**Background**
We supply robot arms to builders of belt-grinding cells. They bolt the arm to the cell's bed, connect it to their own control cabinet and let it carry castings to the belt. They need a six-axis industrial robot arm with a hollow wrist, delivered with a two-finger gripper.

**Goals**
- Payload 12 kg at the flange, its centre of mass up to 60 mm in front of the flange and 60 mm off its axis.
- Reach 1,440 mm from the first axis to the wrist centre.
- Travel and speed, from the base outward: ±170° at 220°/s; −90 to +155° at 200°/s; −85 to +150° at 220°/s; ±180° at 410°/s; ±135° at 410°/s; ±360° at 610°/s.
- Repeatability ±0.1 mm.
- The gripper takes parts of 2 kg, 50 to 60 mm across, and keeps hold when power or air fails.
- A clear 50 mm passage through the forearm and the tool flange for the user's own lines.

**Constraints**
- 1,500 arms a year.
- Factory cost up to 9,000 euros with gripper, without cabinet.
- Mass up to 165 kg with gripper.
- The foot may take 350 mm of the bed's width. The bed has four M16 threads on a 260 mm square and two 12 mm pins, 270 mm apart and 95 mm behind the centre.
- Tool face: 62 mm spigot, 50 mm bore, eight M4 threads and a 4 mm pin hole on a 56 mm circle.
- The cabinet gives 200 V three-phase servo power, 24 V and 5 V. Air comes at 5 bar. All supplies arrive from behind.
- Abrasive grinding dust, all day.
- Axis positions must survive a cabinet switched off, and routine service.

The designer's answer:

**What the stretched arm asks of each joint**

I start with the arm straight out. The load hangs 160 mm beyond the wrist centre. I set the shoulder 155 mm ahead of the swivel and 450 mm up, with a 614 mm lower arm. The upper arm is 640 mm long and lies 200 mm above the elbow axis, so its diagonal is 670.5 mm. Reach is 155 + 614 + 670.5 = 1,439.5 mm.

At the shoulder the payload gives 12 × 9.81 × 1.445 = 170 N m. I estimate 330 N m more from the links, so about 500 N m just to hold. At the elbow the payload gives 98 N m and the links about 90. At the wrist the load's centre lies √(160² + 60²) = 171 mm out, which makes 20 N m. The twist axis sees 7 N m.

**Where the motors go**

A parallel link could keep the elbow motor down at the shoulder. That motor weighs 5.4 kg, so at the elbow it costs 5.4 × 9.81 × 0.614 = 33 N m. This doesn't pay for two more bars and their bearings. The motor sits on the elbow axis, and no balancer is needed either.

The wrist is harder because of the 50 mm passage. Motors at the rear could drive nested tubes around it, but each tube needs bearings and its own gear mesh at the wrist. I put two 150 W motors crosswise in the arch of the upper arm instead, with a toothed belt down each prong. The price is a cable that must follow the roll axis.

The lower arm stands on one side of the turret's cheek and the shoulder motor on the other. A forked arm would need a second bearing, lined up with the first. The reducer's own bearings can carry a single-sided arm.

**Torque against drives**

Swivel, shoulder and elbow get cycloidal reducers of 120 to 1 with built-in main bearings.

| Axis | Motor × ratio × efficiency | Usable, rated | Holding load |
|---|---|---|---|
| Swivel | 3.2 × 120 × 0.8 = 307 N m | 305 | none, only acceleration |
| Shoulder | 8.3 × 120 × 0.8 = 797 | 780 | about 500 |
| Elbow | 3.2 × 120 × 0.8 = 307 | 245, reducer's limit | about 190 |
| Roll | 0.64 × 80 × 0.55 = 28 | 28 | about 24 |
| Bend | 0.48 × 80 × 0.7 = 27 | 24, reducer's limit | about 22 |
| Twist | 0.48 × 50 × 0.55 = 13 | 12 | 7 |

Speed fits too. The swivel at 220°/s turns its motor at 4,400 rpm, and that motor allows 4,500. Roll needs 5,470 rpm and bend about 5,540, of 6,000.

Roll and twist must turn around the open passage. Hollow strain wave units of that bore would be among the dearest items in the arm, so the cost aim decides for hypoid sets, with wheels of 88 and 80 mm. They lose efficiency, and their mesh has to be set with shims and a ground spacer. The bend axis has no passage through it and takes a flat strain wave unit. Cost also rules out second encoders on the outputs; each motor has its own absolute encoder and brake.

**Carrying the moment down to the bed**

Twelve M12 screws on an 88 mm circle hold the shoulder's carrier. At 55 kN each and a friction of 0.12 they grip with 12 × 55,000 × 0.12 × 0.044 = 3,485 N m. The drive's peak is 1,950, but I estimate 3,900 in an emergency stop, so two diamond pins share the torque. The pilot alone centres the carrier.

The swivel reducer's bearings allow 1,660 N m of tilting while running, against an estimated 1,300. But the shoulder's torque tilts the swivel too: the 1,950 peak exceeds that limit, and the 3,900 of an emergency stop exceeds the 3,320 allowed for a moment. Before release the shoulder's acceleration and braking must be limited, or the swivel given a reducer with stronger bearings. The base carries the moment through a pedestal 164 mm across with a wall of about 10 mm and a 16 mm floor, out to the anchor screws.

Swivel, shoulder and elbow have mechanical stops just past their travel. Each is a tough steel pin in a polyurethane sleeve. The swivel's 22 mm pin is meant to bend in a full-speed strike and spare the castings. It is then renewed.

**Links and covers**

Base and turret are cast iron: stiff, and no load on the shoulder. The lower arm, elbow housing, upper arm and wrist are aluminium A356 in temper T6. In iron they would weigh 2.7 times as much, which would eat into both the shoulder's torque and the 165 kg limit.

All are sand cast. The closed inner rooms of most need cores that a pressure die couldn't withdraw, and 1,500 a year doesn't call for one. The process asks for 2 mm of stock on machined faces, draft, and holes through which cores are held and emptied, such as three of 36 mm in the lower arm. Both reducer seats of the lower arm are cut in one set-up, because they set the two axes parallel.

The flat covers are laser-cut 2 mm sheet, which needs no press tools. Shafts and gears are turned, hobbed and hardened where teeth or seals run. Motors, reducers, bearings, seals, belts, valve and gripper are bought.

**Lines that turn with the arm**

The connector box stands behind the foot, so the base stays 300 mm wide. Inside the base a loose harness loop, 720 mm long, rolls round the pedestal on slippery liners and takes up the swivel. From the turret the harness runs in cloth sleeves, loops past the shoulder, and passes under a cover on the lower arm. At the elbow it plugs into a separate wrist harness. That one is wound in a wide coil of 875 mm round the roll shaft, which is necked to 58 mm to make room for it. The strap that ties it there passes inside the shaft and would take about 1 mm of the 50 mm bore, so it lies in a turned groove 2 mm deep, which leaves 2 mm of wall.

The encoder board has two battery leads, so a new pack goes on before the old one comes off. The gripper's valve stays where it was when power fails. A check valve holds the air, and the gripper has a closing spring.

Against dust, an oiled felt ring closes the gap under the turret. Roll, twist and passage seals have dust lips.

**Building and servicing it**

The base is lined, the swivel reducer is fitted and the loop laid in the open drum. The turret goes over it, followed by shoulder, lower arm and elbow, each with its reducer before its motor. The roll shaft is built on the bench with its wound harness and goes in as one unit. Upper arm and wrist follow. The belts are tensioned by sliding the motor plates. Then the harness is led up the arm and the covers go on. V notches across each joint mark zero. The wrist motors are plugged through a hatch, and grease ports are reached from outside.

**Check against the brief**

- Payload: met; every axis holds 12 kg at the stated offset within rated torque, as the table shows. Bend has the least to spare, about 2 N m, so how fast it can cycle at the full offset is to be tested.
- Reach: 1,439.5 mm, met as the nominal 1,440.
- Speeds: met by motor speed and ratio. Travel: met with a bare flange; it is set by the controller, with stops outside it on the first three axes. With the gripper on, its hoses run outside the flange and wind round it, so how far it may twist is to be tested. The wrist axes have no mechanical stops, so a control fault could overwind the roll harness. This stays open: roll needs a stop, or the buyer must be asked for a separate limit in the cabinet.
- Repeatability: to be tested. I expect ±0.08 mm, but without output encoders it rests on the gears, the hypoid meshes above all.
- Gripper: met for size, since the fingers close from 66 to 44 mm. Two jaws at 160 N hold 64 N at a friction of 0.2, three times the weight of 2 kg. Acceleration and the belt's pull come on top and have to be worked out. Holding on the spring alone is to be tested.
- Passage: missed with the supplied gripper on. With a bare flange 50 mm is clear, since the strap on the roll shaft lies in its groove. The supplied gripper's solid extension shuts the passage's front, so the gripper's hoses leave through the fork. Before release the extension has to be opened so that the user's lines and the gripper's hoses come out through the flange and the hoses no longer wind round it. The open extension's stiffness has to be worked out, the hoses tested for the twist they then take along their length, up to 180° from roll plus 360° from the flange, and the buyer asked whether two 6 mm hoses may share the passage, as they already do in the forearm.
- Mass: met. The budget is 132 kg with gripper; adding up the links gives nearer 148 kg, still inside.
- Foot, bed and tool face: met; the base is 300 mm wide, with holes on a 260 mm square and for pins 270 mm apart, 95 mm behind the centre. The flange has a 62 mm spigot, a 50 mm bore, and eight M4 threads and a 4 mm pin hole on a 56 mm circle.
- Supplies from behind: missed by one, the valve's cable, which runs outside the arm and trails on the bed, where it can be caught. Before release the valve has to be fed instead by three of the eight user cores that already run in the arm's harness from the rear plate to the elbow, which leaves the user five. All eight end in one M12 socket on the elbow housing, so how three of them branch off to the valve has to be worked out. Neither this change nor that to the passage is in the model yet: it still has the solid extension with the gripper's hoses outside the flange, and the valve's cable outside the arm.
- Positions kept: by the battery, and by its second lead during a change. How long its 2.4 Ah last isn't shown; that follows from the encoders' standby current, still to be looked up.
- Dust and harness life: to be tested.
- Volume: castings and laser-cut sheet without dedicated press tools suit it, but six arms a working day aren't shown until machining and assembly times are added up.
- Cost: not costed. Parts and labour must be priced against the 9,000 euros before release. Hypoid sets, single encoders and untooled sheet serve it.

Two limits go into the handbook. With a 2 kg part in the gripper, the bend axis has about 12 N m left, so steady sideways pressure at the fingertips should stay near 30 N. The lifting bracket must come off before the shoulder runs to its rear end, where it clears the arm by only 2 mm.

design.py (build123d, millimetres) builds the pieces and their assembly, and ends with product, the parts list, where each made piece names the folder of its shop programs. Its other words: bodies: what moves as one, the first standing still; joins: how the copies of a body hold; joints: a tree, each at 0 in the pose drawn; flexible: thin and springy; couples: gears, screws, belts and cables; cables: drawn only; order: each copy with the way it comes from, and how far; show: about six seconds of the product at work; stands: false if it is held, hung or bolted down; mounted: what a wall, door or bench holds; hosted: borne by the machine named in part_of; part_of: the larger machine; yearly: how many are made in a year; spec: the ratings, loads, sizes and flows of such a product; drives: what moves each axis; tools: tool points with their payload; unit: two parts of one bought reducer or screw; harnesses: wires and cables with their ends, holds and runs, cut to length. Part 1 of 6:

FILE: design.py
"""Six-axis hollow-wrist industrial robot, 12 kg payload, 1440 mm reach, with a pneumatic gripper.

Axes: swivel (S), shoulder (L), elbow (U), roll (R), bend (B), twist (T).
Base and turret are drawn about the swivel axis from the base's sole, the lower arm about the shoulder axis (z along it),
elbow housing and upper arm about the elbow axis (x along the arm), the wrist about its centre (flange toward -z).
"""
import math
from collections import namedtuple
from functools import cache

from build123d import *


# ---------------------------------------------------------------- skeleton and pose
SHOULDER_X, SHOULDER_Z = 155, 450
LOWER_ARM, ELBOW_RISE, UPPER_ARM, FLANGE_DROP = 614, 200, 640, 100
LOWER_LEAN, UPPER_LEAN, WRIST_LEAN = -24.5, -13, -2  # about +y, from upright, level and plumb
PASSAGE = 50  # clear bore through roll and twist axes
STOCK = 2  # machining stock on cast faces
LEAD = 0.5  # lead-in chamfer
PLAY = 0.03  # off every pilot that slips into an H7 bore
WIDE_PLAY = 0.1  # off the pilots of over 100 mm, whose bores are milled round; half of it where a ring must centre closer
TIGHT = 0.02  # interference of a pressed gear, a pin or a large bearing
SNUG = 0.008  # interference of a small bearing
NIP = 0.1  # left open under a retainer, so that its screws clamp the bearing ring
SLEEVE_BORE = 42  # of the cloth sleeves over the harness
BRIDGE_HIGH, TIE_HOLE = 12, 4.5  # bridges and holes for cable ties
CABLE_HOLE, TRAY_BUNDLE, NECK_BUNDLE = 32, 11.5, 10  # the motors' plugs pass these holes, and slit grommets then close them round the leads
MARK_DEEP = 1  # V notches that face each other across each joint when its axis stands at zero
WASHER, WASHER_T = {6: (6.4, 12), 8: (8.4, 16), 10: (10.5, 18)}, 1.6  # ISO 7089 and, for M10, ISO 7092; 300 HV, under the screws of the main joints that bear on aluminium
SPACER_T = 1  # under each hypoid wheel, ground to suit when the backlash is set
PITCH = {3: 0.5, 4: 0.7, 5: 0.8, 6: 1, 8: 1.25, 10: 1.5, 12: 1.75, 16: 2}
CLEAR = {3: 3.4, 4: 4.5, 5: 5.5, 6: 6.6, 8: 9, 10: 11, 12: 13.5, 16: 18}
SINK = {3: 6.5, 4: 8, 5: 10, 6: 11, 8: 14.5, 10: 17.5, 12: 19.5}
HEAD = {3: 5.5, 4: 7, 5: 8.5, 6: 10, 8: 13, 10: 16, 12: 18, 16: 24}
KEY = {3: 2.5, 4: 3, 5: 4, 6: 5, 8: 6, 10: 8, 12: 10, 16: 14}

ANCHOR_LONG, ANCHOR_SEAT, ANCHOR_WASHER = 45, 20, 3  # M16 anchor screws

BED = Pos(0, 0, ANCHOR_LONG - ANCHOR_SEAT - ANCHOR_WASHER)  # face of the cell's bed, on which the base stands; the screws' tips are at zero
LOWER = BED * Pos(SHOULDER_X, 0, SHOULDER_Z) * Rot(0, LOWER_LEAN, 0)
UPPER = LOWER * Pos(0, 0, LOWER_ARM) * Rot(0, UPPER_LEAN - LOWER_LEAN, 0)
WRIST = UPPER * Pos(UPPER_ARM, 0, ELBOW_RISE) * Rot(0, WRIST_LEAN - UPPER_LEAN, 0)
CENTRE, SHOULDER_AT, HEAD_AT = (0, 0), (SHOULDER_X, SHOULDER_Z), (0, LOWER_ARM)
ROLL_AT, BEND_AT = (0, ELBOW_RISE), (UPPER_ARM, ELBOW_RISE)


def polar(r, angle, at=CENTRE):
    return at[0] + r * math.cos(math.radians(angle)), at[1] + r * math.sin(math.radians(angle))


def ring(pcd, count, at=CENTRE, start=0):
    return [polar(pcd / 2, start + 360 * k / count, at) for k in range(count)]


def grid(du, dv, at=CENTRE):
    return [(at[0] + a * du / 2, at[1] + b * dv / 2) for a, b in ((-1, -1), (1, -1), (1, 1), (-1, 1))]


def rect(u0, u1, v0, v1, r=0):
    return [(u0, v0, r), (u1, v0, r), (u1, v1, r), (u0, v1, r)]


def strip(at, angle, u0, u1, v0, v1, r=0):
    """A rectangle whose u runs at an angle from a point."""
    return [(*polar(v, angle + 90, polar(u, angle, at)), r) for u, v, _ in rect(u0, u1, v0, v1)]


# ---------------------------------------------------------------- motors and main reducers
Motor = namedtuple("Motor", "square long flange pilot pilot_high pcd screw shaft shaft_long tip_screw hub seal")
LARGE = Motor(130, 165, 12, 110, 5, 145, 8, 22, 40, 6, 35, 52)  # 1.3 kW
MEDIUM = Motor(100, 156, 10, 95, 5, 115, 6, 19, 40, 5, 30, 47)  # 0.8 kW
SMALL = Motor(60, 90, 8, 50, 2.5, 70, 4, 11, 18, 3, 20, 30)  # 200 W
TINY = Motor(40, 102, 5, 30, 2.5, 46, 3, 8, 16, 0, 0, 0)  # 150 W
SEAL_WIDE, HUB_FROM, HUB_TO, SHAFT_KEY, KEY_PROUD, KEY_RELIEF = 7, 6, 47, 6, 2.5, 6
SOCKET_OUT, POWER_BACK, ENCODER_BACK = 12, 52, 18  # motor sockets: height, and distance from the motor's tail

Cycloid = namedtuple("Cycloid", "od body carrier pcd screw long flange_from flange_to hub_pcd hub_screw module face wall motor")
SWIVEL = Cycloid(159, 134, 116, 147, 6, 52, 21, 35, 74, 10, 0.8, 8, 44, MEDIUM)
SHOULDER = Cycloid(189, 160, 140, 175, 8, 62, 24, 42, 88, 12, 1, 10, 36, LARGE)
ELBOW = Cycloid(133, 110, 94, 122, 5, 52, 21, 35, 74, 8, 0.8, 8, 44, MEDIUM)
CASE_SCREWS, CARRIER_SCREWS, CARRIER_PILOT = 16, 9, 4
INPUT_TEETH, CRANK_TEETH, CYCLOID_PINS, CRANKS, CRANK_D = 18, 54, 40, (60, 180, 300), 10  # 120 to 1; the input's teeth divide by three, so the cranks run in phase
CARRIER_GROUP, CARRIER_DOWEL, CARRIER_DOWEL_PCD = {SWIVEL: (25, 60, 95), SHOULDER: (18, 46, 74, 102)}, (10, 24), 118
DIAMOND, DIAMOND_SHANK = (15, 8), (12, 11.8)  # diagonals of the dowels' heads: the pilot centres the carrier, and their 3 mm lands take only torque
CARRIER_RING = (50, 2)  # O-ring, squeezed 20%, between the grease room and the carrier's screws
BACKLASH, INPUT_BACKLASH = 0.06, 0.1  # the wrist's spur gears; the main input gears, which also take up the play of two pilots
SWIVEL_FACE, SHOULDER_FACE, ELBOW_FACE = 200, 32, 3  # where the three main motors seat

# ---------------------------------------------------------------- base
FOOT, FOOT_HIGH, ANCHORS = 300, 22, grid(260, 260)
LOCATING_HOLES = [(-95, -135), (-95, 135)]
DRUM_R, DRUM_TOP, IRON_WALL, PEDESTAL_R = 146, 162, 7, 82
BASE_FLOOR, PEDESTAL_WALL = 16, 10  # they carry the arm's tilting moment out to the anchor bolts
FELT_RING, FELT_SUNK, FELT_SQUEEZE = (274, 282), 3.5, 0.5  # keeps grit out of the gap under the turret
SWIVEL_MARK = (-30, FELT_RING[1] / 2 + 1.5)  # its bearing and inner end
PEDESTAL_TOP = SWIVEL_FACE - SWIVEL.wall - SWIVEL.flange_to
SUMP_FLOOR = 85
BOX_REAR, BOX_FRONT, BOX_LOW, BOX_TOP, NECK_HALF = -241, -165, 5, 142, 104
BOX_BLOCK, BOX_BLANKS = rect(-198, -179, 112, 135, 3), [(-228, -90), (-228, 90)]
PANEL_T, PLATE_T, SHEET_T = 5, 3, 2
PLATE_OUT = BOX_REAR - PANEL_T
PLATE_SCREWS = [(y, z) for y in (-140, -47, 47, 140) for z in (14, 133)]
ENCODER_PLUG, POWER_PLUG, HEAVY_HOLES, HEAVY_WINDOW = (76, 72), (20, 72), (32, 83), (35, 65)  # size 10B housings
HEAVY_HIGH, HOOD_HIGH, GLAND_HIGH, INSERT_BACK = 28, 60, 24, 8
LEVER_PIVOT, HOOD_PIN, LEVER_PIN = (22, 18), (14, 10), 7
USER_SOCKET, USER_HOLE, USER_HOLES = (-48, 110), 22, 24
AIR_INLET, SPARE_INLET, GREASE_INLET, AIR_THREAD = (-18, 112), (-82, 112), (-118, 112), 10
BATTERY_AT, BATTERY_WINDOW, BATTERY_LID = (-110, 58), (34, 46), (54, 70)
BATTERY_PITCH = 34
BATTERY_LID_SCREWS, BATTERY_SCREWS = grid(42, 58, BATTERY_AT), ring(BATTERY_PITCH, 2, BATTERY_AT, 90)
BATTERY_PLUG = (-218, -135, 62)  # lies beside the battery
BOARD_AT, BOARD_SIZE, BOARD_HOLES, BOARD_T, STANDOFF = (-44, 58), (74, 70), (66, 62), 1.6, 10
BOARD_SOCKETS = {"J1": (0, 27), **{f"J{2 + k}": (22 * (k % 3 - 1), 8 - 16 * (k // 3)) for k in range(6)}, "J8": (-22, -28), "J9": (-10, -28)}
LOOP_R, LOOP_FIXED = 114, 135  # the swivel loop: its radius, and the bearing of its fixed tie
FOOT_BRIDGE = ("+z", BASE_FLOOR + BRIDGE_HIGH, polar(LOOP_R, LOOP_FIXED), LOOP_FIXED - 90)
LOOP_ROOM_R, LOOP_COVE, LINER_T, LINER_SWEEP = DRUM_R - IRON_WALL - 3, 12, 1, 124  # slippery liners wherever the loop rolls, to this bearing either way
RATING_PLATE, RATING_PLATE_T = rect(-233, -180, 32, 107, 2), 0.5
Stop = namedtuple("Stop", "pin sunk boss buffer")
STOP, SWIVEL_STOP, BUFFER_HIGH = Stop(20, 40, 38, 36), Stop(22, 55, 54, 34), 20  # of shoulder and elbow, and of the swivel
# The swivel's pin hangs from the turret and meets a rib on the base at 171 degrees either way. Struck at full speed it bends, at 22 kN, and spares both castings
SWIVEL_DOG, DOG_TIP, DOG_MOUTH, DOG_SCREW_Z, DOG_GROOVE = (168, 0), BOX_TOP + 2, 214, 259, (18, 9)
STOP_RIB_HALF, STOP_RIB_END, NECK_CEILING = 9, -192, BOX_TOP - 18  # the neck's thick roof carries the rib
SUMP_INLET, SUMP_INLET_X = (-40, 94), -86
EARTH_AT, EARTH_X, EARTH_WASHER = (131, 74), BOX_REAR + 12, (5.3, 10, 0.6)

# ---------------------------------------------------------------- turret
TURRET_LOW, DISC_R, DISC_TOP, DECK, TRAY_SIDE, TRAY_LEFT, WELL_R = 164, 149, 212, 250, -148, 136, 76
CHEEK_R, CHEEK_FACE = 100, -26
ARM_RELIEF_Y, ARM_RELIEF = -41.5, [(80, 380, 12), (206, 272, 30), (300, 272, 12), (300, 380, 12)]  # lets the lower arm fold right down
# z, x0, x1, y0, y1, corner radii (rear right, front right, front left, rear left)
BUTTRESS = [(200, -84, 144, -134, 134, 50, 126, 126, 50), (250, -70, 160, -120, 126, 36, 100, 100, 36),
            (280, -18, 178, -100, 106, 30, 78, 78, 30), (312, 14, 200, -72, 80, 25, 50, 50, 25),
            (346, 42, 222, -40, 52, 18, 24, 24, 18), (385, 62, 241, -28, 34, 8, 8, 8, 8),
            (420, 58, 252, -28, 34, 6, 6, 6, 6), (450, 55, 255, -28, 34, 6, 6, 6, 6)]
BUTTRESS_ROOM = [(150, 20, 134, -92, 110, 8, 84, 96, 8), (200, 20, 135, -90, 110, 8, 84, 96, 8), (250, 20, 151, -88, 108, 8, 70, 88, 8),
                 (280, 20, 168, -84, 94, 8, 66, 70, 8), (312, 28, 190, -61, 69, 14, 42, 42, 14), (338, 48, 203, -34, 47, 12, 22, 22, 12)]  # its roof lies one wall under the cheek's recess
BUTTRESS_ROOM_STEP = 12  # between the sections of that room and of its core
TRAY = [(-61, -147, 3), (-146, -147, 10), (-222, -72, 175), (-222, 70, 175), (-168, TRAY_LEFT, 25), (-61, TRAY_LEFT, 5)]
TRAY_ROOM = [(-68, -140, 5), (-143, -140, 8), (-215, -69, 168), (-215, 67, 168), (-165, 129, 18), (-68, 129, 5)]
DECK_FACE = [(-240, -165, 12), (-61, -165, 12), (-61, -122), (-4, -122, 11), (-4, -60, 11), (-30, -60), (-30, 60), (-4, 60, 11), (-4, 152, 12), (-240, 152, 12)]
DECK_SCREWS = [(-76, -134), (-142, -132), (-203, -55), (-203, 55), (-76, -62), (-76, 62)]
GUIDE_SCREWS = [(-158, 120), (-76, 122)]
GUIDE_X, GUIDE_RISE, GUIDE_D, GUIDE_BORE, GUIDE_FROM, GUIDE_TO = -112, 28, 54, 40, 72, 178
CAP_AT, CAP_HOLE, CAP_FLATS, CAP_T, CAP_SEAT = (-160, 2), 24, 62, 10, 6
CAP_SCREWS = ring(38, 2, CAP_AT, 90)
SIDE_COVER = [(-143, 250, 4), (-143, 166, 45), (30, 166, 50), (90, 256, 8), (38, 292, 8), (-8, 250, 30)]
SIDE_ROOM = [(-128, 238, 8), (-128, 180, 25), (24, 180, 40), (100, 292, 2), (72, 312, 2), (-6, 238, 30)]
SIDE_SCREWS = [(-135.5, 214), (-58, 243.5), (-50, 173), (34, 282), (76, 247)]
SIDE_PLUG, SIDE_PLUG_HOLE = (18, 235), 12
CHANNEL_FLOOR, TRAY_FLOOR, TRAY_HOLE = -97, TURRET_LOW + 10, (-112, 218)
TRAY_DRAINS = [(-160, -95), (-160, 95)]
TRAY_BRIDGE, CHANNEL_TIE = ("+z", TRAY_FLOOR + BRIDGE_HIGH, (-168, 10), 75), (CHANNEL_FLOOR, (34, 240), 48)
CHANNEL_COVER_TIE = ((40, 212), 228)  # holes
LUG = [(78, 100, 0), (84, 172, 10), (132, 172, 10), (132, 50, 0)]
LUG_LOW, LUG_TOP, LUG_HOLES = 206, 226, [(112, -146), (112, 146)]
MOTOR_PLATE_D, MOTOR_PLATE_PILOT, MOTOR_PLATE_T = 184, 150, 12
MOTOR_PLATE_SCREWS = ring(170, 12, start=15)
BRACKET_X, BRACKET_T, BRACKET_TOP, BRACKET_FOOT, BRACKET_BEND = -60, 8, 366, 52, 10
BRACKET_LEGS, BRACKET_ARCH = [(-108, -72), (78, 114)], 324
BRACKET_EYES, BRACKET_EYE = [(-88, 346), (150, 346)], 20
BRACKET_SCREWS = [(-26, (a + b) / 2) for a, b in BRACKET_LEGS]
SWIVEL_VENT, SWIVEL_VENT_Z = (-58, 0), 181  # where spent grease leaves the swivel reducer
SHOULDER_RANGE, STOP_MARGIN, STOP_BEARING, STOP_R = (-90, 155), 2.5, 122.5, 125  # the arm's pin meets a lug just past each end

# ---------------------------------------------------------------- lower arm
# z, x0, x1, y0 (outer), y1 (inner), corner radii (outer rear, outer front, inner front, inner rear)
BEAM = [(0, -101, 101, -95, -44, 8, 8, 3, 3), (40, -97, 95, -103, -44, 14, 14, 3, 3), (80, -82, 68, -122, -44, 20, 20, 4, 4),
        (120, -77, 45, -138, -47, 17, 17, 8, 8), (165, -78, 26, -149, -57, 12, 12, 14, 14), (210, -82, 14, -152, -68, 10, 10, 16, 16),
        (300, -90, 8, -152, -70, 10, 10, 16, 16), (400, -90, 8, -152, -70, 10, 10, 16, 16), (450, -89, 12, -149, -70, 14, 14, 16, 16),
        (500, -86, 25, -141, -65, 20, 20, 12, 12), (550, -80, 50, -128, -59, 24, 24, 4, 4), (585, -77, 71, -120, -59, 26, 26, 3, 3),
        (LOWER_ARM, -76, 76, -118, -59, 26, 26, 3, 3)]
GROOVE = [(z, x0, x1, -190, floor, 5, 5, 20, 20) for z, x0, x1, floor in
          [(14, -24, 40, -102), (60, -32, 30, -94), (105, -42, 16, -86), (165, -53, 1, -94), (220, -61, -9, -101), (300, -67, -15, -101),
           (400, -67, -15, -101), (470, -66, -8, -101), (530, -56, 12, -106), (592, -36, 34, -124)]]
BEAM_ROOM = [(126, -63, 25, -80, -59, 7, 7, 7, 7), (165, -66, 14, -86, -65, 7, 7, 7, 7), (220, -72, 2, -94, -76, 7, 7, 7, 7),
             (300, -79, -3, -94, -77, 7, 7, 7, 7), (430, -79, -2, -94, -77, 7, 7, 7, 7), (505, -72, 12, -95, -73, 7, 7, 7, 7)]
CORE_HOLES, CORE_HOLE = [(-33, 205), (-41, 325), (-39, 445)], 36
ARM_DRAFT = 1.5
HUB_FACE = SHOULDER_FACE - SHOULDER.wall - SHOULDER.flange_to
HEAD_SEAT = ELBOW_FACE - ELBOW.wall - ELBOW.flange_to
HEAD_FACE, HUB_SCREW_SEAT, ARM_COVER_FACE = -61, -82, -150
ARM_COVER = [(-54, 90, 6), (34, 90, 6), (19, 156, 0), (17, 180, 0), (3, 270, 300), (3, 422, 8), (-42, 422, 10), (-60, 434, 10), (-86, 434, 14), (-85, 270, 300), (-73, 180, 0), (-72, 156, 0)]
ARM_COVER_KINK, ARM_COVER_ANGLE = 165, 13
ARM_COVER_SCREWS = [(-65, 198), (3, 198), (-74, 300), (-8, 300), (-74, 408), (-8, 408)]
ARM_TIES = {"arm low": (-100, (-33, 205), 99), "arm high": (-101, (-41, 392), 90)}
ARM_EARTH_AT, ARM_EARTH_Y = (-55, 300), -114  # the arm's earth screw, beside the harness under the cover
ARM_COVER_TIES = {"arm high": ((-50, 400), 272), "arm low": ((-32, 185), 278)}  # holes
HUB_PLUGS, HEAD_PLUGS = [(-45, -20), (0, -48)], [(-18, LOWER_ARM + 8), (-14, LOWER_ARM + 30)]
HEAD_BLANKS, HEAD_BLANK_SEAT = [polar(65, a, HEAD_AT) for a in (105, 165)], -108
ELBOW_RANGE, ELBOW_STOP_R, ELBOW_STOP_BEARING = (-85, 150), 101, 240
SHOULDER_STOP, ELBOW_STOP = polar(STOP_R, STOP_BEARING), polar(ELBOW_STOP_R, ELBOW_STOP_BEARING, HEAD_AT)
SHOULDER_STOP_FACE = -36

# ---------------------------------------------------------------- elbow housing and roll axis
ELBOW_R, ELBOW_RIM, BARREL_R, BARREL_REAR, BARREL_FRONT = 82, -59, 79, 55, 222
NECK = [(-52, 10, 56, -55, 0, 10, 10, 10, 10), (10, -20, 112, -56, 1, 14, 14, 14, 14), (66, -10, 162, -56, 2, 16, 16, 16, 16),
        (90, 62, 184, -57, 20, 20, 20, 20, 20), (120, 98, 206, -58, 44, 22, 22, 22, 22), (170, 104, 216, -60, 60, 22, 22, 22, 22)]
NECK_ROOM = [(28, 88, 116, -48, -7, 8, 8, 8, 8), (66, 62, 152, -49, -6, 10, 10, 10, 10), (92, 84, 176, -50, 12, 14, 14, 14, 14),
             (122, 124, 194, -50, 36, 15, 15, 15, 15), (168, 130, 194, -50, 50, 15, 15, 15, 15)]
SIDE_BOX, SIDE_BOX_FACE, DOME_TOP, DOME_RIM = (104, 238, 88, 256), -95, -148, 6
DOME = [(-99, 113, 229, 97, 247, 28), (DOME_TOP, 121, 221, 105, 224, 26)]
DOME_SCREWS = [(146, 250), (197, 250), (232, 200), (232, 135), (190, 94), (110, 205)]
SPOUT_AT, SPOUT_ANGLE, SPOUT_Y, SPOUT_R = (106, 96), 57, -121, 31
VALVE_PAD, VALVE_X, VALVE_SCREWS = 85, -16, [(-16, -22), (-16, -5)]
# Both outlets sit in one plate: hose and cable are drawn out through the window and joined to them, and the plate then goes on without turning
OUTLET_X, OUTLET_AT, OUTLET_ANGLE = 86, (-67, 238), 36
(AIR_OUTLET, USER_OUTLET), OUTLET_SCREWS = ring(27, 2, OUTLET_AT, OUTLET_ANGLE), ring(29, 2, OUTLET_AT, OUTLET_ANGLE + 90)
OUTLET_FACE, OUTLET_WINDOW = OUTLET_X - PANEL_T, strip(OUTLET_AT, OUTLET_ANGLE, -21, 21, -8, 8, 7)
OUTLET_PLATE = [(*polar(v, OUTLET_ANGLE + 90, polar(u, OUTLET_ANGLE, OUTLET_AT)), 7) for u, v in ((-25, -8), (0, -22), (25, -8), (25, 8), (0, 22), (-25, 8))]
ROLL_MOTOR_AT, ROLL_MOTOR_FACE, ROLL_RATIO = (68, ELBOW_RISE - 20), -76, 80
ROLL_BEARING, ROLL_TAIL_BEARING, ROLL_TAIL = (90, 130, 16), (90, 115, 13), 105
ROLL_SEAL, ROLL_GEAR_SEAL, ROLL_INPUT_SEAL = (100, 120, 12), (90, 115, 9), (SMALL.hub, SMALL.seal, 5)
TAIL_FLOAT = 0.3  # between the tail bearing and the seal that shuts the gear room behind it
SEAL_CARRIER_RING, SEAL_CARRIER_GROOVE, SEAL_CARRIER_NIP = (44, 1.5), (44.6, 2, 6.5), 0.04  # an O-ring squeezed 20%; its groove's diameter, width and level
THRUST_BEARING, THRUST_FROM, THRUST_SHIM = (SMALL.hub, 47, 20.6), 9.5, (37, 47, 0.3)  # takes the roll pinion's 1.8 kN; the shim sets its depth in the mesh
CLIP_GROOVE, CLIP_T = 19, 1.2
THRUST_TO = THRUST_FROM + THRUST_BEARING[2]
ROLL_GEAR_SEAT, ROLL_TUBE, ROOT_FACE, ROOT_PILOT = 92, 58, 240, 4
ROLL_RETAINER_T, ROLL_RETAINER_PCD, ROOT_PCD, ROOT_SEAT, ROOT_SEAT_D = 16, 144, 72, 260, 85
ROOT_ANGLES = (22.5, 45, 135, 157.5, 202.5, 247.5, 292.5, 337.5)  # the top two lie where a key passes under the wrist motors
ROLL_CABLE, ROLL_CABLE_D, ROOT_DOWEL = (-35, 0), 16, (36, 0)  # from the roll axis
# Roll shaft and tool flange each have a hardened nose that centres the hypoid wheel, lines the passage and runs in a lip seal
NOSE_D, NOSE_WAY, NOSE_LEAD = 55, 56, (1, 3)
PASSAGE_SEAL = (NOSE_D, 63, 5)
REAR_FACE, REAR_SEAL_FROM, GUIDE_TUBE_D, GUIDE_TUBE_PCD = 51, 53.5, 79, 71
Hypoid = namedtuple("Hypoid", "od rim high web pcd screw pinion spacer")
ROLL_HYPOID, TWIST_HYPOID = Hypoid(88, 72, 17.3, 8, 64, 4, 13, 83), Hypoid(80, 68, 15.3, 7, 62, 3, 11, 74)

# ---------------------------------------------------------------- upper arm
TIP_R, ROOT_R, FORK_GAP, BELT_FLOOR, PRONG_FACE, COVER_OUT, COVER_WALL = 57, 64, 54, 60, 72, 81, 4
ARCH_TOP = [(525, 272, 300), (385, 299, 420), (259, 293, 20)]
ARCH_LOW = [(268, 186, 6), (300, 186, 30), (356, 212, 110), (505, 180, 300)]
ARM_COVER_BOLTS = [(278, 286), (350, 290), (432, 283), (524, 265), (600, 250), (680, 230), (680, 170), (590, 168), (505, 187), (432, 203), (280, 194)]
COVER_NOTCHES = [90, 90, 80, 80, 80, 37, -37, -102, -102, -102, -90]  # the way each screw's recess opens to the cover's rim
CEILING, BRIDGE_END, WRIST_MOTOR_RISE = 239, 480, 65
HATCH, HATCH_WINDOW, HATCH_FACE = (317, 378, -44.5, 44.5), (326, 369, -42, 42), 231  # under the wrist motors
HATCH_SCREWS = grid(52, 36, (347.5, 0))
GROMMET_AT, GROMMET_HOLE, GROMMET_BORE, GROMMET_LIP = (356, -29.5), 18, 11, 3
BELT_PITCH, BELT_WIDE, PULLEY_TEETH, BEND_BELT, TWIST_BELT = 3, 9, 24, 600, 750
PULLEY_LONG, PULLEY_KEY, PULLEY_KEY_LONG, PULLEY_SCREW = 13, (2, 0.8), 8, (3, 4)  # DIN 6885 key 2 x 2: its width, and its height above the shaft
SNAP_RING = (7.6, 10.2, 1)  # holds each input shaft against its outer bearing
TENSION_SCREWS, TENSION_TRAVEL = [(-12, -31), (12, -31)], 6  # from the motor's axis; 4 of the travel lets the belt over a flange
SLEEVE_D, SLEEVE_IN, SLEEVE_FLANGE, SLEEVE_PCD = 30, 46, 58, 48
SLEEVE_OUT = BELT_FLOOR + PLATE_T
INPUT_BEARING, INPUT_SEAL, IDLER_BEARING, PIVOT_BEARING = (8, 16, 5), (8, 14, 4), (6, 13, 3.5), (SLEEVE_D, 42, 7)
SLEEVE_FLOAT = 0.5  # the right sleeve is loose in the fork: the wrist, hung on its reducer, centres it by the pivot bearing before its screws are tightened


def belt_span(length):
    return (length - PULLEY_TEETH * BELT_PITCH) / 2


def belt_angle(length):
    return 180 - math.degrees(math.asin(WRIST_MOTOR_RISE / belt_span(length)))


BEND_MOTOR_AT, TWIST_MOTOR_AT = (polar(belt_span(n), belt_angle(n), BEND_AT) for n in (BEND_BELT, TWIST_BELT))
BEND_SLEEVE_SCREWS, TWIST_SLEEVE_SCREWS = (ring(SLEEVE_PCD, 8, BEND_AT, belt_angle(n)) for n in (BEND_BELT, TWIST_BELT))
BEND_PLATE_SCREWS, TWIST_PLATE_SCREWS = ([(x + u, z + v) for u, v in TENSION_SCREWS] for x, z in (BEND_MOTOR_AT, TWIST_MOTOR_AT))

# ---------------------------------------------------------------- wrist
EAR_R, EAR_IN, WRIST_HALF, WRIST_REAR, WRIST_FRONT, WRIST_TOP, WRIST_LOW = 52, 26, 53, -60, 56, -46, -86
WAVE_OD, WAVE_PILOT, WAVE_HUB, WAVE_PCD, WAVE_FROM, WAVE_SEAT, WAVE_FLANGE, BEND_RATIO = 90, 70, 64, 81, 32, 41, 8, 80
WAVE_FLOOR, WAVE_SHOULDER, WAVE_FLAT = 37, 44, 3  # the wave generator's bore
GEAR_FACE, GEAR_FLOOR, GEAR_WIDE, GEAR_COVER_LOW = -42, -36, 5, -75
SPUR_MODULE, SPUR_TEETH, IDLER_TEETH, PINION_AT, TWIST_RATIO = 0.8, 25, 57, (-30, -56), 50
# The twist pinion runs in a needle bearing beside the mesh; a ball bearing takes its 620 N of thrust, between shims that set its depth and end float
NEEDLE_BEARING_BORE = 8  # shaft diameter, inside the needles
NEEDLE_BEARING_OD = 12  # outside diameter, once pressed in
NEEDLE_BEARING_L = 8  # width
NEEDLE_BEARING_NEEDLE = 1.5  # needle diameter
NEEDLE_BEARING_N = 15  # needles
NEEDLE_BEARING_WALL = 0.5  # cup wall
PINION_BEARING, PINION_SHIM = (12, 28, 7), (22, 28, 0.2)  # the shim passes over the gear
PINION_SHOULDER, PINION_HEX, HEX_PLAY = 44, 5.5, 0.08  # the gear slides onto the shank, up to its shoulder, and drives it by a hexagon
NEEDLE_FROM, PINION_BEARING_FROM, PINION_END = -GEAR_FLOOR - NEEDLE_BEARING_L, PINION_SHIM[2] - GEAR_FACE, 48.5
PINION_BEARING_TO = PINION_BEARING_FROM + PINION_BEARING[2]
SPUR_SPAN = SPUR_MODULE * (SPUR_TEETH + IDLER_TEETH) / 2
PINION_ANGLE = math.degrees(math.atan2(PINION_AT[1], PINION_AT[0]))
IDLER_SWING = math.degrees(math.acos(math.hypot(*PINION_AT) / 2 / SPUR_SPAN))
IDLER_AT = polar(SPUR_SPAN, PINION_ANGLE - IDLER_SWING)
# The idler lies between the flanges of its two bearings; their inner rings slide on the pin, between spacers that bear on body and cover
IDLER_FLANGE, IDLER_SPACER, IDLER_PIN = (15, 1), (6, 8, 0.5), (6 - SNUG, 18)
SPUR_FROM = 0.5 - GEAR_FLOOR
IDLER_FROM, IDLER_TO = SPUR_FROM - IDLER_FLANGE[1], SPUR_FROM + GEAR_WIDE + IDLER_FLANGE[1]
IDLER_FLOOR, IDLER_ROOF = IDLER_SPACER[2] - IDLER_FROM, -IDLER_TO - IDLER_SPACER[2] - NIP
GEAR_COVER_SCREWS, GEAR_COVER_DOWEL = [polar(43, a) for a in (20, 90, 160)] + [(-52, -48), (-51, -67), (30, -42)], (36, -14)
TWIST_BEARING, TWIST_SEAL, TWIST_RETAINER_T, TWIST_RETAINER_PCD = (70, 86, 8), (70, 78, 5), 8, 96
TWIST_SPIGOT, TWIST_SEAL_SEAT, FLANGE_END = 2.5, WRIST_LOW - 2, WRIST_TOP + 4  # the retainer is centred in the bearing's own bore
WRIST_SOLE = WRIST_LOW - TWIST_SPIGOT + NIP
TOOL_SPIGOT, TOOL_THREADS, TOOL_PIN = 62, ring(56, 8, start=22.5), (28, 0)  # tool flange: spigot 62 h7, bore 50, 8 x M4 and a 4 H7 pin hole on PCD 56
TOOL_DOWEL = (4, 10)  # one clocks each joint from the flange down to the extension, and two the gripper

# ---------------------------------------------------------------- gripper
ADAPTER_D, ADAPTER_T, EXTENSION_D, EXTENSION_END, GRIPPER_PLATE_T = 68, 8, 32, -160, 12
ADAPTER_SCREWS = [p for p in TOOL_THREADS if abs(p[0]) > abs(p[1])]
EXTENSION_SCREWS, GRIPPER_SCREWS = ring(20, 4, start=45), ring(45, 2, start=90)
EXTENSION_PIN, GRIPPER_PINS = (11.5, 0), [(15, 15), (-15, -15)]
GRIPPER_SLOT = ring(1.5, 2, GRIPPER_PINS[1], 45)  # both pins are pressed into the gripper; the second enters a slot that points at the first
GRIPPER_TOP = EXTENSION_END - GRIPPER_PLATE_T + 2
GRIPPER_X, GRIPPER_Y, RAIL_TOP, RAIL_LOW, RAIL_LONG = 42, 56, -270, -284, 100
JAW_OUT, JAW_T, JAW_WIDE, JAW_STROKE = 28, 13, 16, 11
FINGER_TOP, FINGER_STEP, FINGER_TIP, FINGER_WIDE, FINGER_T = -286, -338, -384, 40, 15
FINGER_SCREWS = [(0, -297), (0, -315)]
SERRATIONS, SERRATION_PITCH = 9, 2.5  # across the gripping step
GRIPPER_PORTS = [(-9, -184), (9, -184)]


# ================================================================ modelling helpers
# A side such as "-y" names an axis and the way a face looks. Across x a point is (y, z), across y (x, z), across z (x, y).
def spot(side, level, at=CENTRE):
    u, v = at[:2]
    return Vector({"x": (level, u, v), "y": (u, level, v), "z": (u, v, level)}[side[-1]])


def sign(side):
    return -1 if side[0] == "-" else 1


def seat(side, level, at=CENTRE, turn=0):
    """The place on a face whose z looks toward that side, turned from u toward v."""
    return Location(Plane(spot(side, level, at), x_dir=spot(side, 0, polar(1, turn)), z_dir=spot(side, sign(side))))


def corners(points):
    """For each corner (u, v, radius): where its arc begins, its middle and its end; a sharp corner gives one point."""
    out = []
    for before, here, after in zip(points[-1:] + points[:-1], points, points[1:] + points[:1]):
        p, r = Vector(*here[:2]), here[2] if len(here) > 2 else 0
        a, b = (Vector(*before[:2]) - p).normalized(), (Vector(*after[:2]) - p).normalized()
        half = math.acos(max(-1, min(1, a.dot(b)))) / 2
        arc = [p + a * (r / math.tan(half)), p + (a + b).normalized() * (r / math.sin(half) - r), p + b * (r / math.tan(half))] if r else [p]
        out.append([(q.X, q.Y) for q in arc])
    return out


def contour(points, axis="z", level=0):
    """A closed outline of lines and corner arcs."""
    arcs, edges = [[spot(axis, level, q) for q in arc] for arc in corners(points)], []
    for arc, following in zip(arcs, arcs[1:] + arcs[:1]):
        if len(arc) == 3:
            edges.append(Edge.make_three_point_arc(*arc))
        if (following[0] - arc[-1]).length > 1e-5:
            edges.append(Edge.make_line(arc[-1], following[0]))
    return Wire(edges)


def inset(points, by):
    """The same outline moved inward."""
    area = sum(a[0] * b[1] - b[0] * a[1] for a, b in zip(points, points[1:] + points[:1]))
    way, out = math.copysign(1, area), []
    for before, here, after in zip(points[-1:] + points[:-1], points, points[1:] + points[:1]):
        p, r = Vector(*here[:2]), here[2] if len(here) > 2 else 0
        a, b = (p - Vector(*before[:2])).normalized(), (Vector(*after[:2]) - p).normalized()
        q = p + Vector(-a.Y - b.Y, a.X + b.X) * (way * by / (1 + a.dot(b)))
        out.append((q.X, q.Y, max(r - by * math.copysign(1, a.cross(b).Z * way), 1) if r else 0))
    return out


def round_end(at, r, start, end, count=3, lead=0, blend=0):
    """Corners whose arcs together follow a circle from one bearing to another, with a straight lead and a blend at both ends."""
    step, square = (end - start) / count, math.copysign(90, end - start)
    arcs = [(*polar(r / math.cos(math.radians(step / 2)), start + step * (k + 0.5), at), r) for k in range(count)]
    if end - start == 360:
        return arcs
    return [(*polar(lead, start - square, polar(r, start, at)), blend), *arcs, (*polar(lead, end + square, polar(r, end, at)), blend)]


def pad(points, axis, start, end, draft=0, edge=0):
    """An outline extruded from one level to another, with draft, and its far edge rounded."""
    with BuildPart() as part:
        if draft:
            far = inset(points, abs(end - start) * math.tan(math.radians(draft)))
            loft([Face(contour(points, axis, start)), Face(contour(far, axis, end))], ruled=True)
        else:
            extrude(Face(contour(points, axis, start)), amount=abs(end - start), dir=spot(axis, end - start).normalized())
        if edge:
            fillet(part.faces().sort_by(Axis((0, 0, 0), spot(axis, end - start)))[-1].edges(), edge)
    return part.part.solid()


def spun(profile, axis="z", at=CENTRE):
    """A profile of (radius, level, corner radius) revolved about an axis."""
    place = Plane(spot(axis, 0, at), x_dir=spot(axis, 0, polar(1, 257)), z_dir=spot(axis, 1))
    with BuildPart() as part:
        revolve(place * Face(contour(profile, "y")), Axis(place.origin, place.z_dir))
    return part.part.solid()


def rod(d, axis, start, end, at=CENTRE):
    return Solid.make_cylinder(d / 2, abs(end - start), Plane(spot(axis, min(start, end), at), z_dir=spot(axis, 1)))


def block(x0, x1, y0, y1, z0, z1):
    return Solid.make_box(abs(x1 - x0), abs(y1 - y0), abs(z1 - z0), Plane((min(x0, x1), min(y0, y1), min(z0, z1))))


def section(row, draft=0):
    _, x0, x1, y0, y1, *r = row
    lean = (y1 - y0) * math.tan(math.radians(draft))
    return [(x0 + lean, y0, r[0]), (x1 - lean, y0, r[1]), (x1, y1, r[2]), (x0, y1, r[3])]


def flowing(rows, draft=0, step=22):
    """A smooth body along z through rounded sections, on curves that pass through the rows and never overshoot them."""
    rates = [[(v - u) / (b[0] - a[0]) for u, v in zip(a, b)] for a, b in zip(rows, rows[1:])]
    slopes = [rates[0], *([2 * p * q / (p + q) if p * q > 0 else 0 for p, q in zip(a, b)] for a, b in zip(rates, rates[1:])), rates[-1]]
    count, wires = round((rows[-1][0] - rows[0][0]) / step), []
    for i in range(count + 1):
        z = rows[0][0] + (rows[-1][0] - rows[0][0]) * i / count
        k = max(n for n in range(len(rows) - 1) if rows[n][0] <= z)
        h = rows[k + 1][0] - rows[k][0]
        t = (z - rows[k][0]) / h
        row = [(1 + 2 * t) * (1 - t) ** 2 * a + t * (1 - t) ** 2 * h * p + t * t * (3 - 2 * t) * b + t * t * (t - 1) * h * q
               for a, b, p, q in zip(rows[k], rows[k + 1], slopes[k], slopes[k + 1])]
        wires.append(contour(section(row, draft), "z", z))
    return Solid.make_loft(wires)


def barrel_end(row, way, draft=0):
    """The half barrel about y that closes a flowing body at this row, upward (1) or downward (-1)."""
    middle, (_, outer, inner, _) = (row[1] + row[2]) / 2, section(row, draft)
    half = Face(contour([(middle, outer[1]), outer, inner, (middle, inner[1])], "z", row[0]))
    return Solid.revolve(half, 180, Axis((middle, 0, row[0]), (0, -way, 0)))


def bridge(side, level, at, angle):
    """A cast bar that lies along a harness, with its back at that level and a tunnel under it for the tie."""
    foot = -BRIDGE_HIGH - 3
    legs = [(-15, foot), (-15, 0, 3), (15, 0, 3), (15, foot), (7, foot), (7, -6, 2), (-7, -6, 2), (-7, foot)]
    return seat(side, level, at, angle) * pad(legs, "y", -5, 5)


def tie_holes(at, angle, apart=11):
    """Two holes, either side of a cable that runs at an angle."""
    return ring(apart, 2, at, angle + 90)


# outside, inside: (diameter, level at which it ends), from start upward; nose: the level of an end with a long lead-in for a seal's lip
Turned = namedtuple("Turned", "start outside inside nose", defaults=[None])


def turned_profile(t):
    """The half section (radius, level) of a stepped round piece, every outer corner with its lead-in."""
    def side(steps):
        return [(d / 2, z) for (d, end), begin in zip(steps, [t.start] + [e for _, e in steps]) for z in (begin, end)]
    points, out = side(t.outside) + side(t.inside or [(0, t.outside[-1][1])])[::-1], []
    for before, here, after in zip(points[-1:] + points[:-1], points, points[1:] + points[:1]):
        a, b = Vector(*here) - Vector(*before), Vector(*after) - Vector(*here)
        size = min(LEAD, 0.4 * a.length, 0.4 * b.length)
        back, on = (NOSE_LEAD if a.X else NOSE_LEAD[::-1]) if here[1] == t.nose and here in side(t.outside) else (size, size)
        broken = [Vector(*here) - a.normalized() * back, Vector(*here) + b.normalized() * on]
        out += [(q.X, q.Y) for q in broken] if a.cross(b).Z > 0 and here[0] > 0 else [here]
    return out


def half_section(t):
    return Face(contour(turned_profile(t), "y"))


def gear_face(module, teeth, level, backlash=BACKLASH):
    """Involute spur teeth, 20 degrees, with a tooth on +x."""
    pitch = module * teeth / 2
    base, root, tip = pitch * math.cos(math.radians(20)), pitch - 1.25 * module, pitch + module

    def half(r):
        angle = math.acos(min(1, base / r))
        return math.degrees((math.pi * module - backlash) / (4 * pitch) + math.tan(math.radians(20)) - math.radians(20) - math.tan(angle) + angle)
    radii, edges = [max(base, root) + (tip - max(base, root)) * f for f in (0, 0.45, 1)], []
    for k in range(teeth):
        def at(r, way, tooth=k):
            return Vector(*polar(r, 360 * tooth / teeth + way * half(r)), level)
        edges += [Edge.make_three_point_arc(*(at(r, way) for r in radii)) for way in (-1, 1)]
        edges += [Edge.make_line(at(tip, -1), at(tip, 1)), Edge.make_line(at(root, 1), at(root, -1, k + 1))]
        if base > root:
            edges += [Edge.make_line(at(root, way), at(base, way)) for way in (-1, 1)]
    return Face(Wire(edges))


def meshed(driver_turn, driver_teeth, teeth, bearing):
    """How far a gear stands turned when it lies at that bearing from its driver."""
    return bearing + 180 + 180 / teeth + (bearing - driver_turn) * driver_teeth / teeth


# Machined features: each is cut from a side, down from a level. "over" is the metal that may stand above that level.
Cut = namedtuple("Cut", "kind name side level at d depth over was")


def facing(name, side, level, region, over=4, walled=False):
    return Cut("pocket" if walled else "face", name, side, level, region, 0, 0, over, 0)


def recess(name, side, level, at, d, depth, was=0, over=0):
    return Cut("recess", name, side, level, [at], d, depth, over, was)


def bore(name, side, level, at, d, depth, was=0):
    return Cut("bore", name, side, level, [at], d, depth, 0, was)


def drill(name, side, level, points, d, depth, over=0):
    return Cut("drill", name, side, level, points, d, depth, over, 0)


def ream(name, side, level, points, d, depth):
    return Cut("ream", name, side, level, points, d, depth, 0, 0)


def sink(name, side, level, points, d, over):
    return Cut("sink", name, side, level, points, d, 0, over, 0)


def tap(name, side, level, points, d, depth, pitch=0):
    return Cut("tap", name, side, level, points, d, depth, 0, pitch or PITCH[d])


def vee(name, side, level, start, end):
    return Cut("vee", name, side, level, [start, end], 2 * MARK_DEEP, MARK_DEEP, 0, 0)


def keyseat(side, level, start, end, wide, depth):
    return Cut("keyseat", "keyseat", side, level, [start, end], wide, depth, 0, 0)


def slot(name, side, level, ends, wide, depth):
    return Cut("slot", name, side, level, ends, wide, depth, 0, 0)


def zero_mark(side, level, at, angle, r0, r1):
    return vee("zero mark", side, level, polar(r0, angle, at), polar(r1, angle, at))


def back_face(name, side, level, at, d, wide, hole):
    """A seat that looks away from the side, cut through a hole."""
    return Cut("back_face", name, side, level, [at], d, wide, 0, hole)


def pilot_hole(cut):
    """Diameter and depth of the drilled hole under a tap or reamer."""
    return (round(cut.d - cut.was + 0.01, 1), cut.depth + 2.5 * cut.was) if cut.kind == "tap" else (round(cut.d) - (0.2 if cut.d < 13 else 0.5), cut.depth + 1)


def removed(cut):
    """The metal that a machined feature takes away."""
    if cut.kind in ("face", "pocket"):
        return [pad(cut.at, cut.side, cut.level, cut.level + sign(cut.side) * cut.over)]
    if cut.kind == "back_face":
        return [rod(cut.d, cut.side, cut.level, cut.level - sign(cut.side) * cut.depth, cut.at[0])]
    r, top, point = cut.d / 2, cut.over + 0.2, math.tan(math.radians(20))
    if cut.kind in ("keyseat", "slot"):
        (u, v), long = (b - a for a, b in zip(*cut.at)), math.dist(*cut.at)
        return [seat(cut.side, cut.level, cut.at[0], math.degrees(math.atan2(v, u))) * pad(rect(-r, long + r, -r, r, r), "z", -cut.depth, top)]
    if cut.kind == "vee":
        (u, v), long = (b - a for a, b in zip(*cut.at)), math.dist(*cut.at)
        flank = Face(contour([(0, -cut.depth), (r + 1, 1), (0, 1)], "x"))
        ends = [Solid.revolve(flank, 180, Axis.Z), Pos(long, 0) * Rot(0, 0, 180) * Solid.revolve(flank, 180, Axis.Z)]
        return [seat(cut.side, cut.level, cut.at[0], math.degrees(math.atan2(v, u))) * pad([(0, -cut.depth), (r + 1, 1), (-r - 1, 1)], "x", 0, long).fuse(*ends)]
    if cut.kind in ("tap", "ream"):
        d, deep = pilot_hole(cut)
        wall = [(r, top), (r, -cut.depth), (d / 2, -cut.depth), (d / 2, -deep), (0, -deep - point * d / 2)]
    elif cut.kind == "bore":
        wall = [(r + LEAD + top, top), (r, -LEAD), (r, -cut.depth), (0, -cut.depth)]
    else:
        wall = [(r, top), (r, -cut.depth), (0, -cut.depth - point * r * (cut.kind == "drill"))]
    tool = spun([(0, top)] + wall)
    return [seat(cut.side, cut.level, at) * tool for at in cut.at]


def stop_cuts(level, at):
    """Bored oversize: the pin is bonded in with retaining compound."""
    return [sink("stop seat", "+y", level, [at], STOP.boss + 2, 3), bore("stop pin", "+y", level, at, STOP.pin + PLAY, STOP.sunk)]


def grease_cuts(side, level, points, depth, way=6.8):
    """M10x1 ports, and the ways from them into a grease room."""
    return [tap("grease ports", side, level, points, 10, 10, 1), drill("grease ways", side, level, points, way, depth)]


def small_grease_cuts(side, level, at, depth):
    """An M6 port on a spot face, and the way from it."""
    return [tap("grease port", side, level, [at], 6, 7.5), drill("grease way", side, level, [at], 5, depth), sink("grease port seat", side, level, [at], 8, 4)]


def case_ring(c, at=CENTRE):
    return ring(c.pcd, CASE_SCREWS, at, 180 / CASE_SCREWS)


def motor_ring(m, at=CENTRE):
    return ring(m.pcd, 4, at, 45)

def carrier_ring(c, at=CENTRE):
    return [polar(c.hub_pcd / 2, crank + a, at) for crank in CRANKS for a in CARRIER_GROUP[c]] if c in CARRIER_GROUP else ring(c.hub_pcd, CARRIER_SCREWS, at)


def carrier_dowels(at=CENTRE):
    return ring(CARRIER_DOWEL_PCD, 2, at, 90)


def carrier_washer(c):
    """The shoulder's carrier screws bear on iron, and need none."""
    return 0 if c is SHOULDER else WASHER_T


def carrier_seat(c):
    """Depth of the carrier screws' seats under the motor's face."""
    return c.motor.pilot_high + 2 + c.hub_screw + carrier_washer(c)


def motor_side_cuts(c, side, level, at, was):
    """What a main motor, its seal and the reducer's carrier screws need in the wall that carries them."""
    m, s, screws = c.motor, sign(side), carrier_ring(c, at)
    counterbore = SINK[c.hub_screw + 2 if carrier_washer(c) else c.hub_screw]  # a washer takes the next size
    return [bore("motor pilot", side, level, at, m.pilot, HUB_FROM + 0.5, was),
            bore("seal seat", side, level - s * (HUB_FROM + 0.5), at, m.seal, SEAL_WIDE + 0.5, was),
            sink("carrier screw heads", side, level - s * carrier_seat(c), screws, counterbore, carrier_seat(c) - HUB_FROM),
            drill("carrier screws", side, level - s * carrier_seat(c), screws, CLEAR[c.hub_screw], c.wall - carrier_seat(c) + 3),
            tap("motor screws", side, level, motor_ring(m, at), m.screw, 2 * m.screw + 1)]


# ================================================================ base
@cache
def base_casting():
    half, room_r = FOOT / 2, LOOP_ROOM_R
    with BuildPart() as part:
        drum = spun([(0, 10), (DRUM_R + 1, 10), (DRUM_R - 2, DRUM_TOP + STOCK), (0, DRUM_TOP + STOCK)])
        neck = pad(rect(BOX_FRONT - 20, -60, -NECK_HALF - 2, NECK_HALF + 2, 10), "z", BOX_LOW + 2, BOX_TOP - 1, 1, 6)
        add([drum, neck])
        add(pad(rect(-half, half, -half, half, 18), "z", -STOCK, FOOT_HIGH, 2, 3))
        add(pad(rect(-half, half, BOX_LOW, BOX_TOP, 7), "x", BOX_REAR - STOCK, BOX_FRONT, edge=5))  # connector box
        flank = [(STOP_RIB_HALF + 8, BOX_TOP - 4), (STOP_RIB_HALF + 8, BOX_TOP - 1.5), (STOP_RIB_HALF, BOX_TOP + 0.5, 3), (STOP_RIB_HALF, DRUM_TOP - 1, 2)]
        add(pad(flank + [(-y, *rest) for y, *rest in flank[::-1]], "x", STOP_RIB_END, 2 - room_r))
        # the room in which the harness rolls round the pedestal
        add(spun([(PEDESTAL_R, BASE_FLOOR, LOOP_COVE), (room_r, BASE_FLOOR, LOOP_COVE), (room_r, 200), (0, 200), (0, SUMP_FLOOR), (SWIVEL.body / 2 - STOCK, SUMP_FLOOR, 8),
                  (SWIVEL.body / 2 - STOCK, PEDESTAL_TOP + STOCK), (PEDESTAL_R, PEDESTAL_TOP + STOCK)]), mode=Mode.SUBTRACT)
        add(spun([(0, -10), (PEDESTAL_R - PEDESTAL_WALL + 1.5, -10), (PEDESTAL_R - PEDESTAL_WALL - 0.5, SUMP_FLOOR - IRON_WALL, 8), (0, SUMP_FLOOR - IRON_WALL)]), mode=Mode.SUBTRACT)
        add(pad(rect(6 - half, half - 6, BOX_LOW + 6, BOX_TOP - 6, 5), "x", BOX_REAR - 10, BOX_FRONT - 6, edge=3), mode=Mode.SUBTRACT)
        add(pad(rect(8 - NECK_HALF, NECK_HALF - 8, BASE_FLOOR, NECK_CEILING, 6), "x", BOX_FRONT - 20, -95), mode=Mode.SUBTRACT)
        add([rod(15, "x", BOX_REAR - STOCK, BOX_REAR + 18, at) for at in PLATE_SCREWS])
        add(pad(rect(-55, 55, NECK_CEILING, BOX_TOP - 2, 5), "x", BOX_FRONT - 3, STOP_RIB_END, edge=3))
        add(pad(BOX_BLOCK, "z", BOX_TOP - 2, DRUM_TOP - 1, 2, 2))  # kept under the sweep of the turret's tray
        add(rod(22, "x", SUMP_INLET_X, SUMP_INLET_X + 24, SUMP_INLET))
        add(pad(strip(EARTH_AT, 0, -8, 15, -8, 8, 3), "x", EARTH_X - STOCK, EARTH_X + 18))
        add(bridge(*FOOT_BRIDGE))
    return part.part


ANCHOR_HOLES = drill("anchor holes", "-z", 0, ANCHORS, CLEAR[16], FOOT_HIGH + 1)  # four 18 holes on a 260 square
ANCHOR_SEATS = sink("anchor seats", "+z", ANCHOR_SEAT, ANCHORS, 32, 3)
LOCATING_MOUTHS = drill("mouths of the locating holes", "-z", 0, LOCATING_HOLES, 12.5, 4.5)  # the bed's 12 mm pins enter here
BASE_CUTS = [
    facing("sole", "-z", 0, rect(-155, 155, -155, 155)),
    ream("locating holes", "+z", FOOT_HIGH, LOCATING_HOLES, 12, FOOT_HIGH - 4),
    facing("drum rim", "+z", DRUM_TOP, rect(-148, 148, -148, 148)),
    recess("reducer seat", "+z", PEDESTAL_TOP, CENTRE, 2 * PEDESTAL_R + 4, 0, SWIVEL.body - 6, STOCK),
    bore("reducer pilot", "+z", PEDESTAL_TOP, CENTRE, SWIVEL.body, 19, SWIVEL.body - 6),
    tap("reducer screws", "+z", PEDESTAL_TOP, case_ring(SWIVEL), SWIVEL.screw, 13),
    recess("seat of the felt ring", "+z", DRUM_TOP, CENTRE, FELT_RING[1], FELT_SUNK, FELT_RING[0] - 6),
    zero_mark("+z", DRUM_TOP, CENTRE, *SWIVEL_MARK, DRUM_R),
    sink("blanking screw seats", "+z", BOX_TOP - 0.5, BOX_BLANKS, SINK[6], 2),
    tap("blanking screws", "+z", BOX_TOP - 0.5, BOX_BLANKS, 5, 8),
    facing("connector face", "-x", BOX_REAR, rect(-155, 155, 0, 150)),
    sink("earth seat", "-x", EARTH_X, [EARTH_AT], 24, 3),
    tap("earth screw", "-x", EARTH_X, [EARTH_AT], 5, 11),
    tap("connector plate", "-x", BOX_REAR, PLATE_SCREWS, 5, 11)]
SUMP_CUTS = grease_cuts("-x", SUMP_INLET_X, [SUMP_INLET], 40)


def make_base():
    with BuildPart() as part:
        add(base_casting())
        for cut in [ANCHOR_SEATS, *BASE_CUTS, LOCATING_MOUTHS, *SUMP_CUTS, ANCHOR_HOLES]:
            add(removed(cut), mode=Mode.SUBTRACT)
    return part.part


def make_liner(r0, r1, low, high):
    with BuildPart() as part:
        revolve(Rot(0, 0, -LINER_SWEEP) * Face(contour(rect(r0, r1, low, high), "y")), Axis.Z, 2 * LINER_SWEEP)
    return part.part


def make_floor_liner():
    return make_liner(PEDESTAL_R + LOOP_COVE, LOOP_ROOM_R - LOOP_COVE, 0, LINER_T)


def make_rating_plate():
    with BuildPart() as part:
        extrude(Face(contour(RATING_PLATE)), amount=RATING_PLATE_T)
    return part.part


CONNECTOR_PLATE_CUTS = [
    tap("heavy sockets and battery lid", "+z", PANEL_T, grid(*HEAVY_HOLES, POWER_PLUG) + grid(*HEAVY_HOLES, ENCODER_PLUG) + BATTERY_LID_SCREWS, 4, PANEL_T + 2),
    tap("user socket and standoffs", "+z", PANEL_T, grid(USER_HOLES, USER_HOLES, USER_SOCKET) + grid(*BOARD_HOLES, BOARD_AT), 3, PANEL_T + 2),
    tap("air and grease inlets", "+z", PANEL_T, [AIR_INLET, SPARE_INLET, GREASE_INLET], AIR_THREAD, PANEL_T + 3, 1)]


def make_connector_plate():
    with BuildPart() as part:
        with BuildSketch():
            add(Face(contour(rect(1 - FOOT / 2, FOOT / 2 - 1, BOX_LOW + 1, BOX_TOP - 1, 6))))
            with Locations(*PLATE_SCREWS):
                Circle(CLEAR[5] / 2, mode=Mode.SUBTRACT)
            with Locations(POWER_PLUG, ENCODER_PLUG):
                RectangleRounded(*HEAVY_WINDOW, 2, mode=Mode.SUBTRACT)
            with Locations(BATTERY_AT):
                RectangleRounded(*BATTERY_WINDOW, 3, mode=Mode.SUBTRACT)
            with Locations(USER_SOCKET):
                Circle(USER_HOLE / 2, mode=Mode.SUBTRACT)
        extrude(amount=PANEL_T)
        for cut in CONNECTOR_PLATE_CUTS:
            add(removed(cut), mode=Mode.SUBTRACT)
    return part.part


def make_battery_lid():
    with BuildPart() as part:
        with BuildSketch():
            with Locations(BATTERY_AT):
                RectangleRounded(*BATTERY_LID, 4)
            with Locations(*BATTERY_LID_SCREWS):
                Circle(CLEAR[4] / 2, mode=Mode.SUBTRACT)
            with Locations(*BATTERY_SCREWS):
                Circle(CLEAR[3] / 2, mode=Mode.SUBTRACT)
        extrude(amount=SHEET_T)
    return part.part


def make_encoder_board():
    with BuildPart() as part:
        with BuildSketch():
            Rectangle(*BOARD_SIZE)
            with Locations(*grid(*BOARD_HOLES)):
                Circle(1.6, mode=Mode.SUBTRACT)
        extrude(amount=BOARD_T)
    return part.part


# ================================================================ turret
def sector(r0, r1, start, end):
    return round_end(CENTRE, r1, start, end, 2, 8, 6) + round_end(CENTRE, r0, end, start, 2, 8, 6)
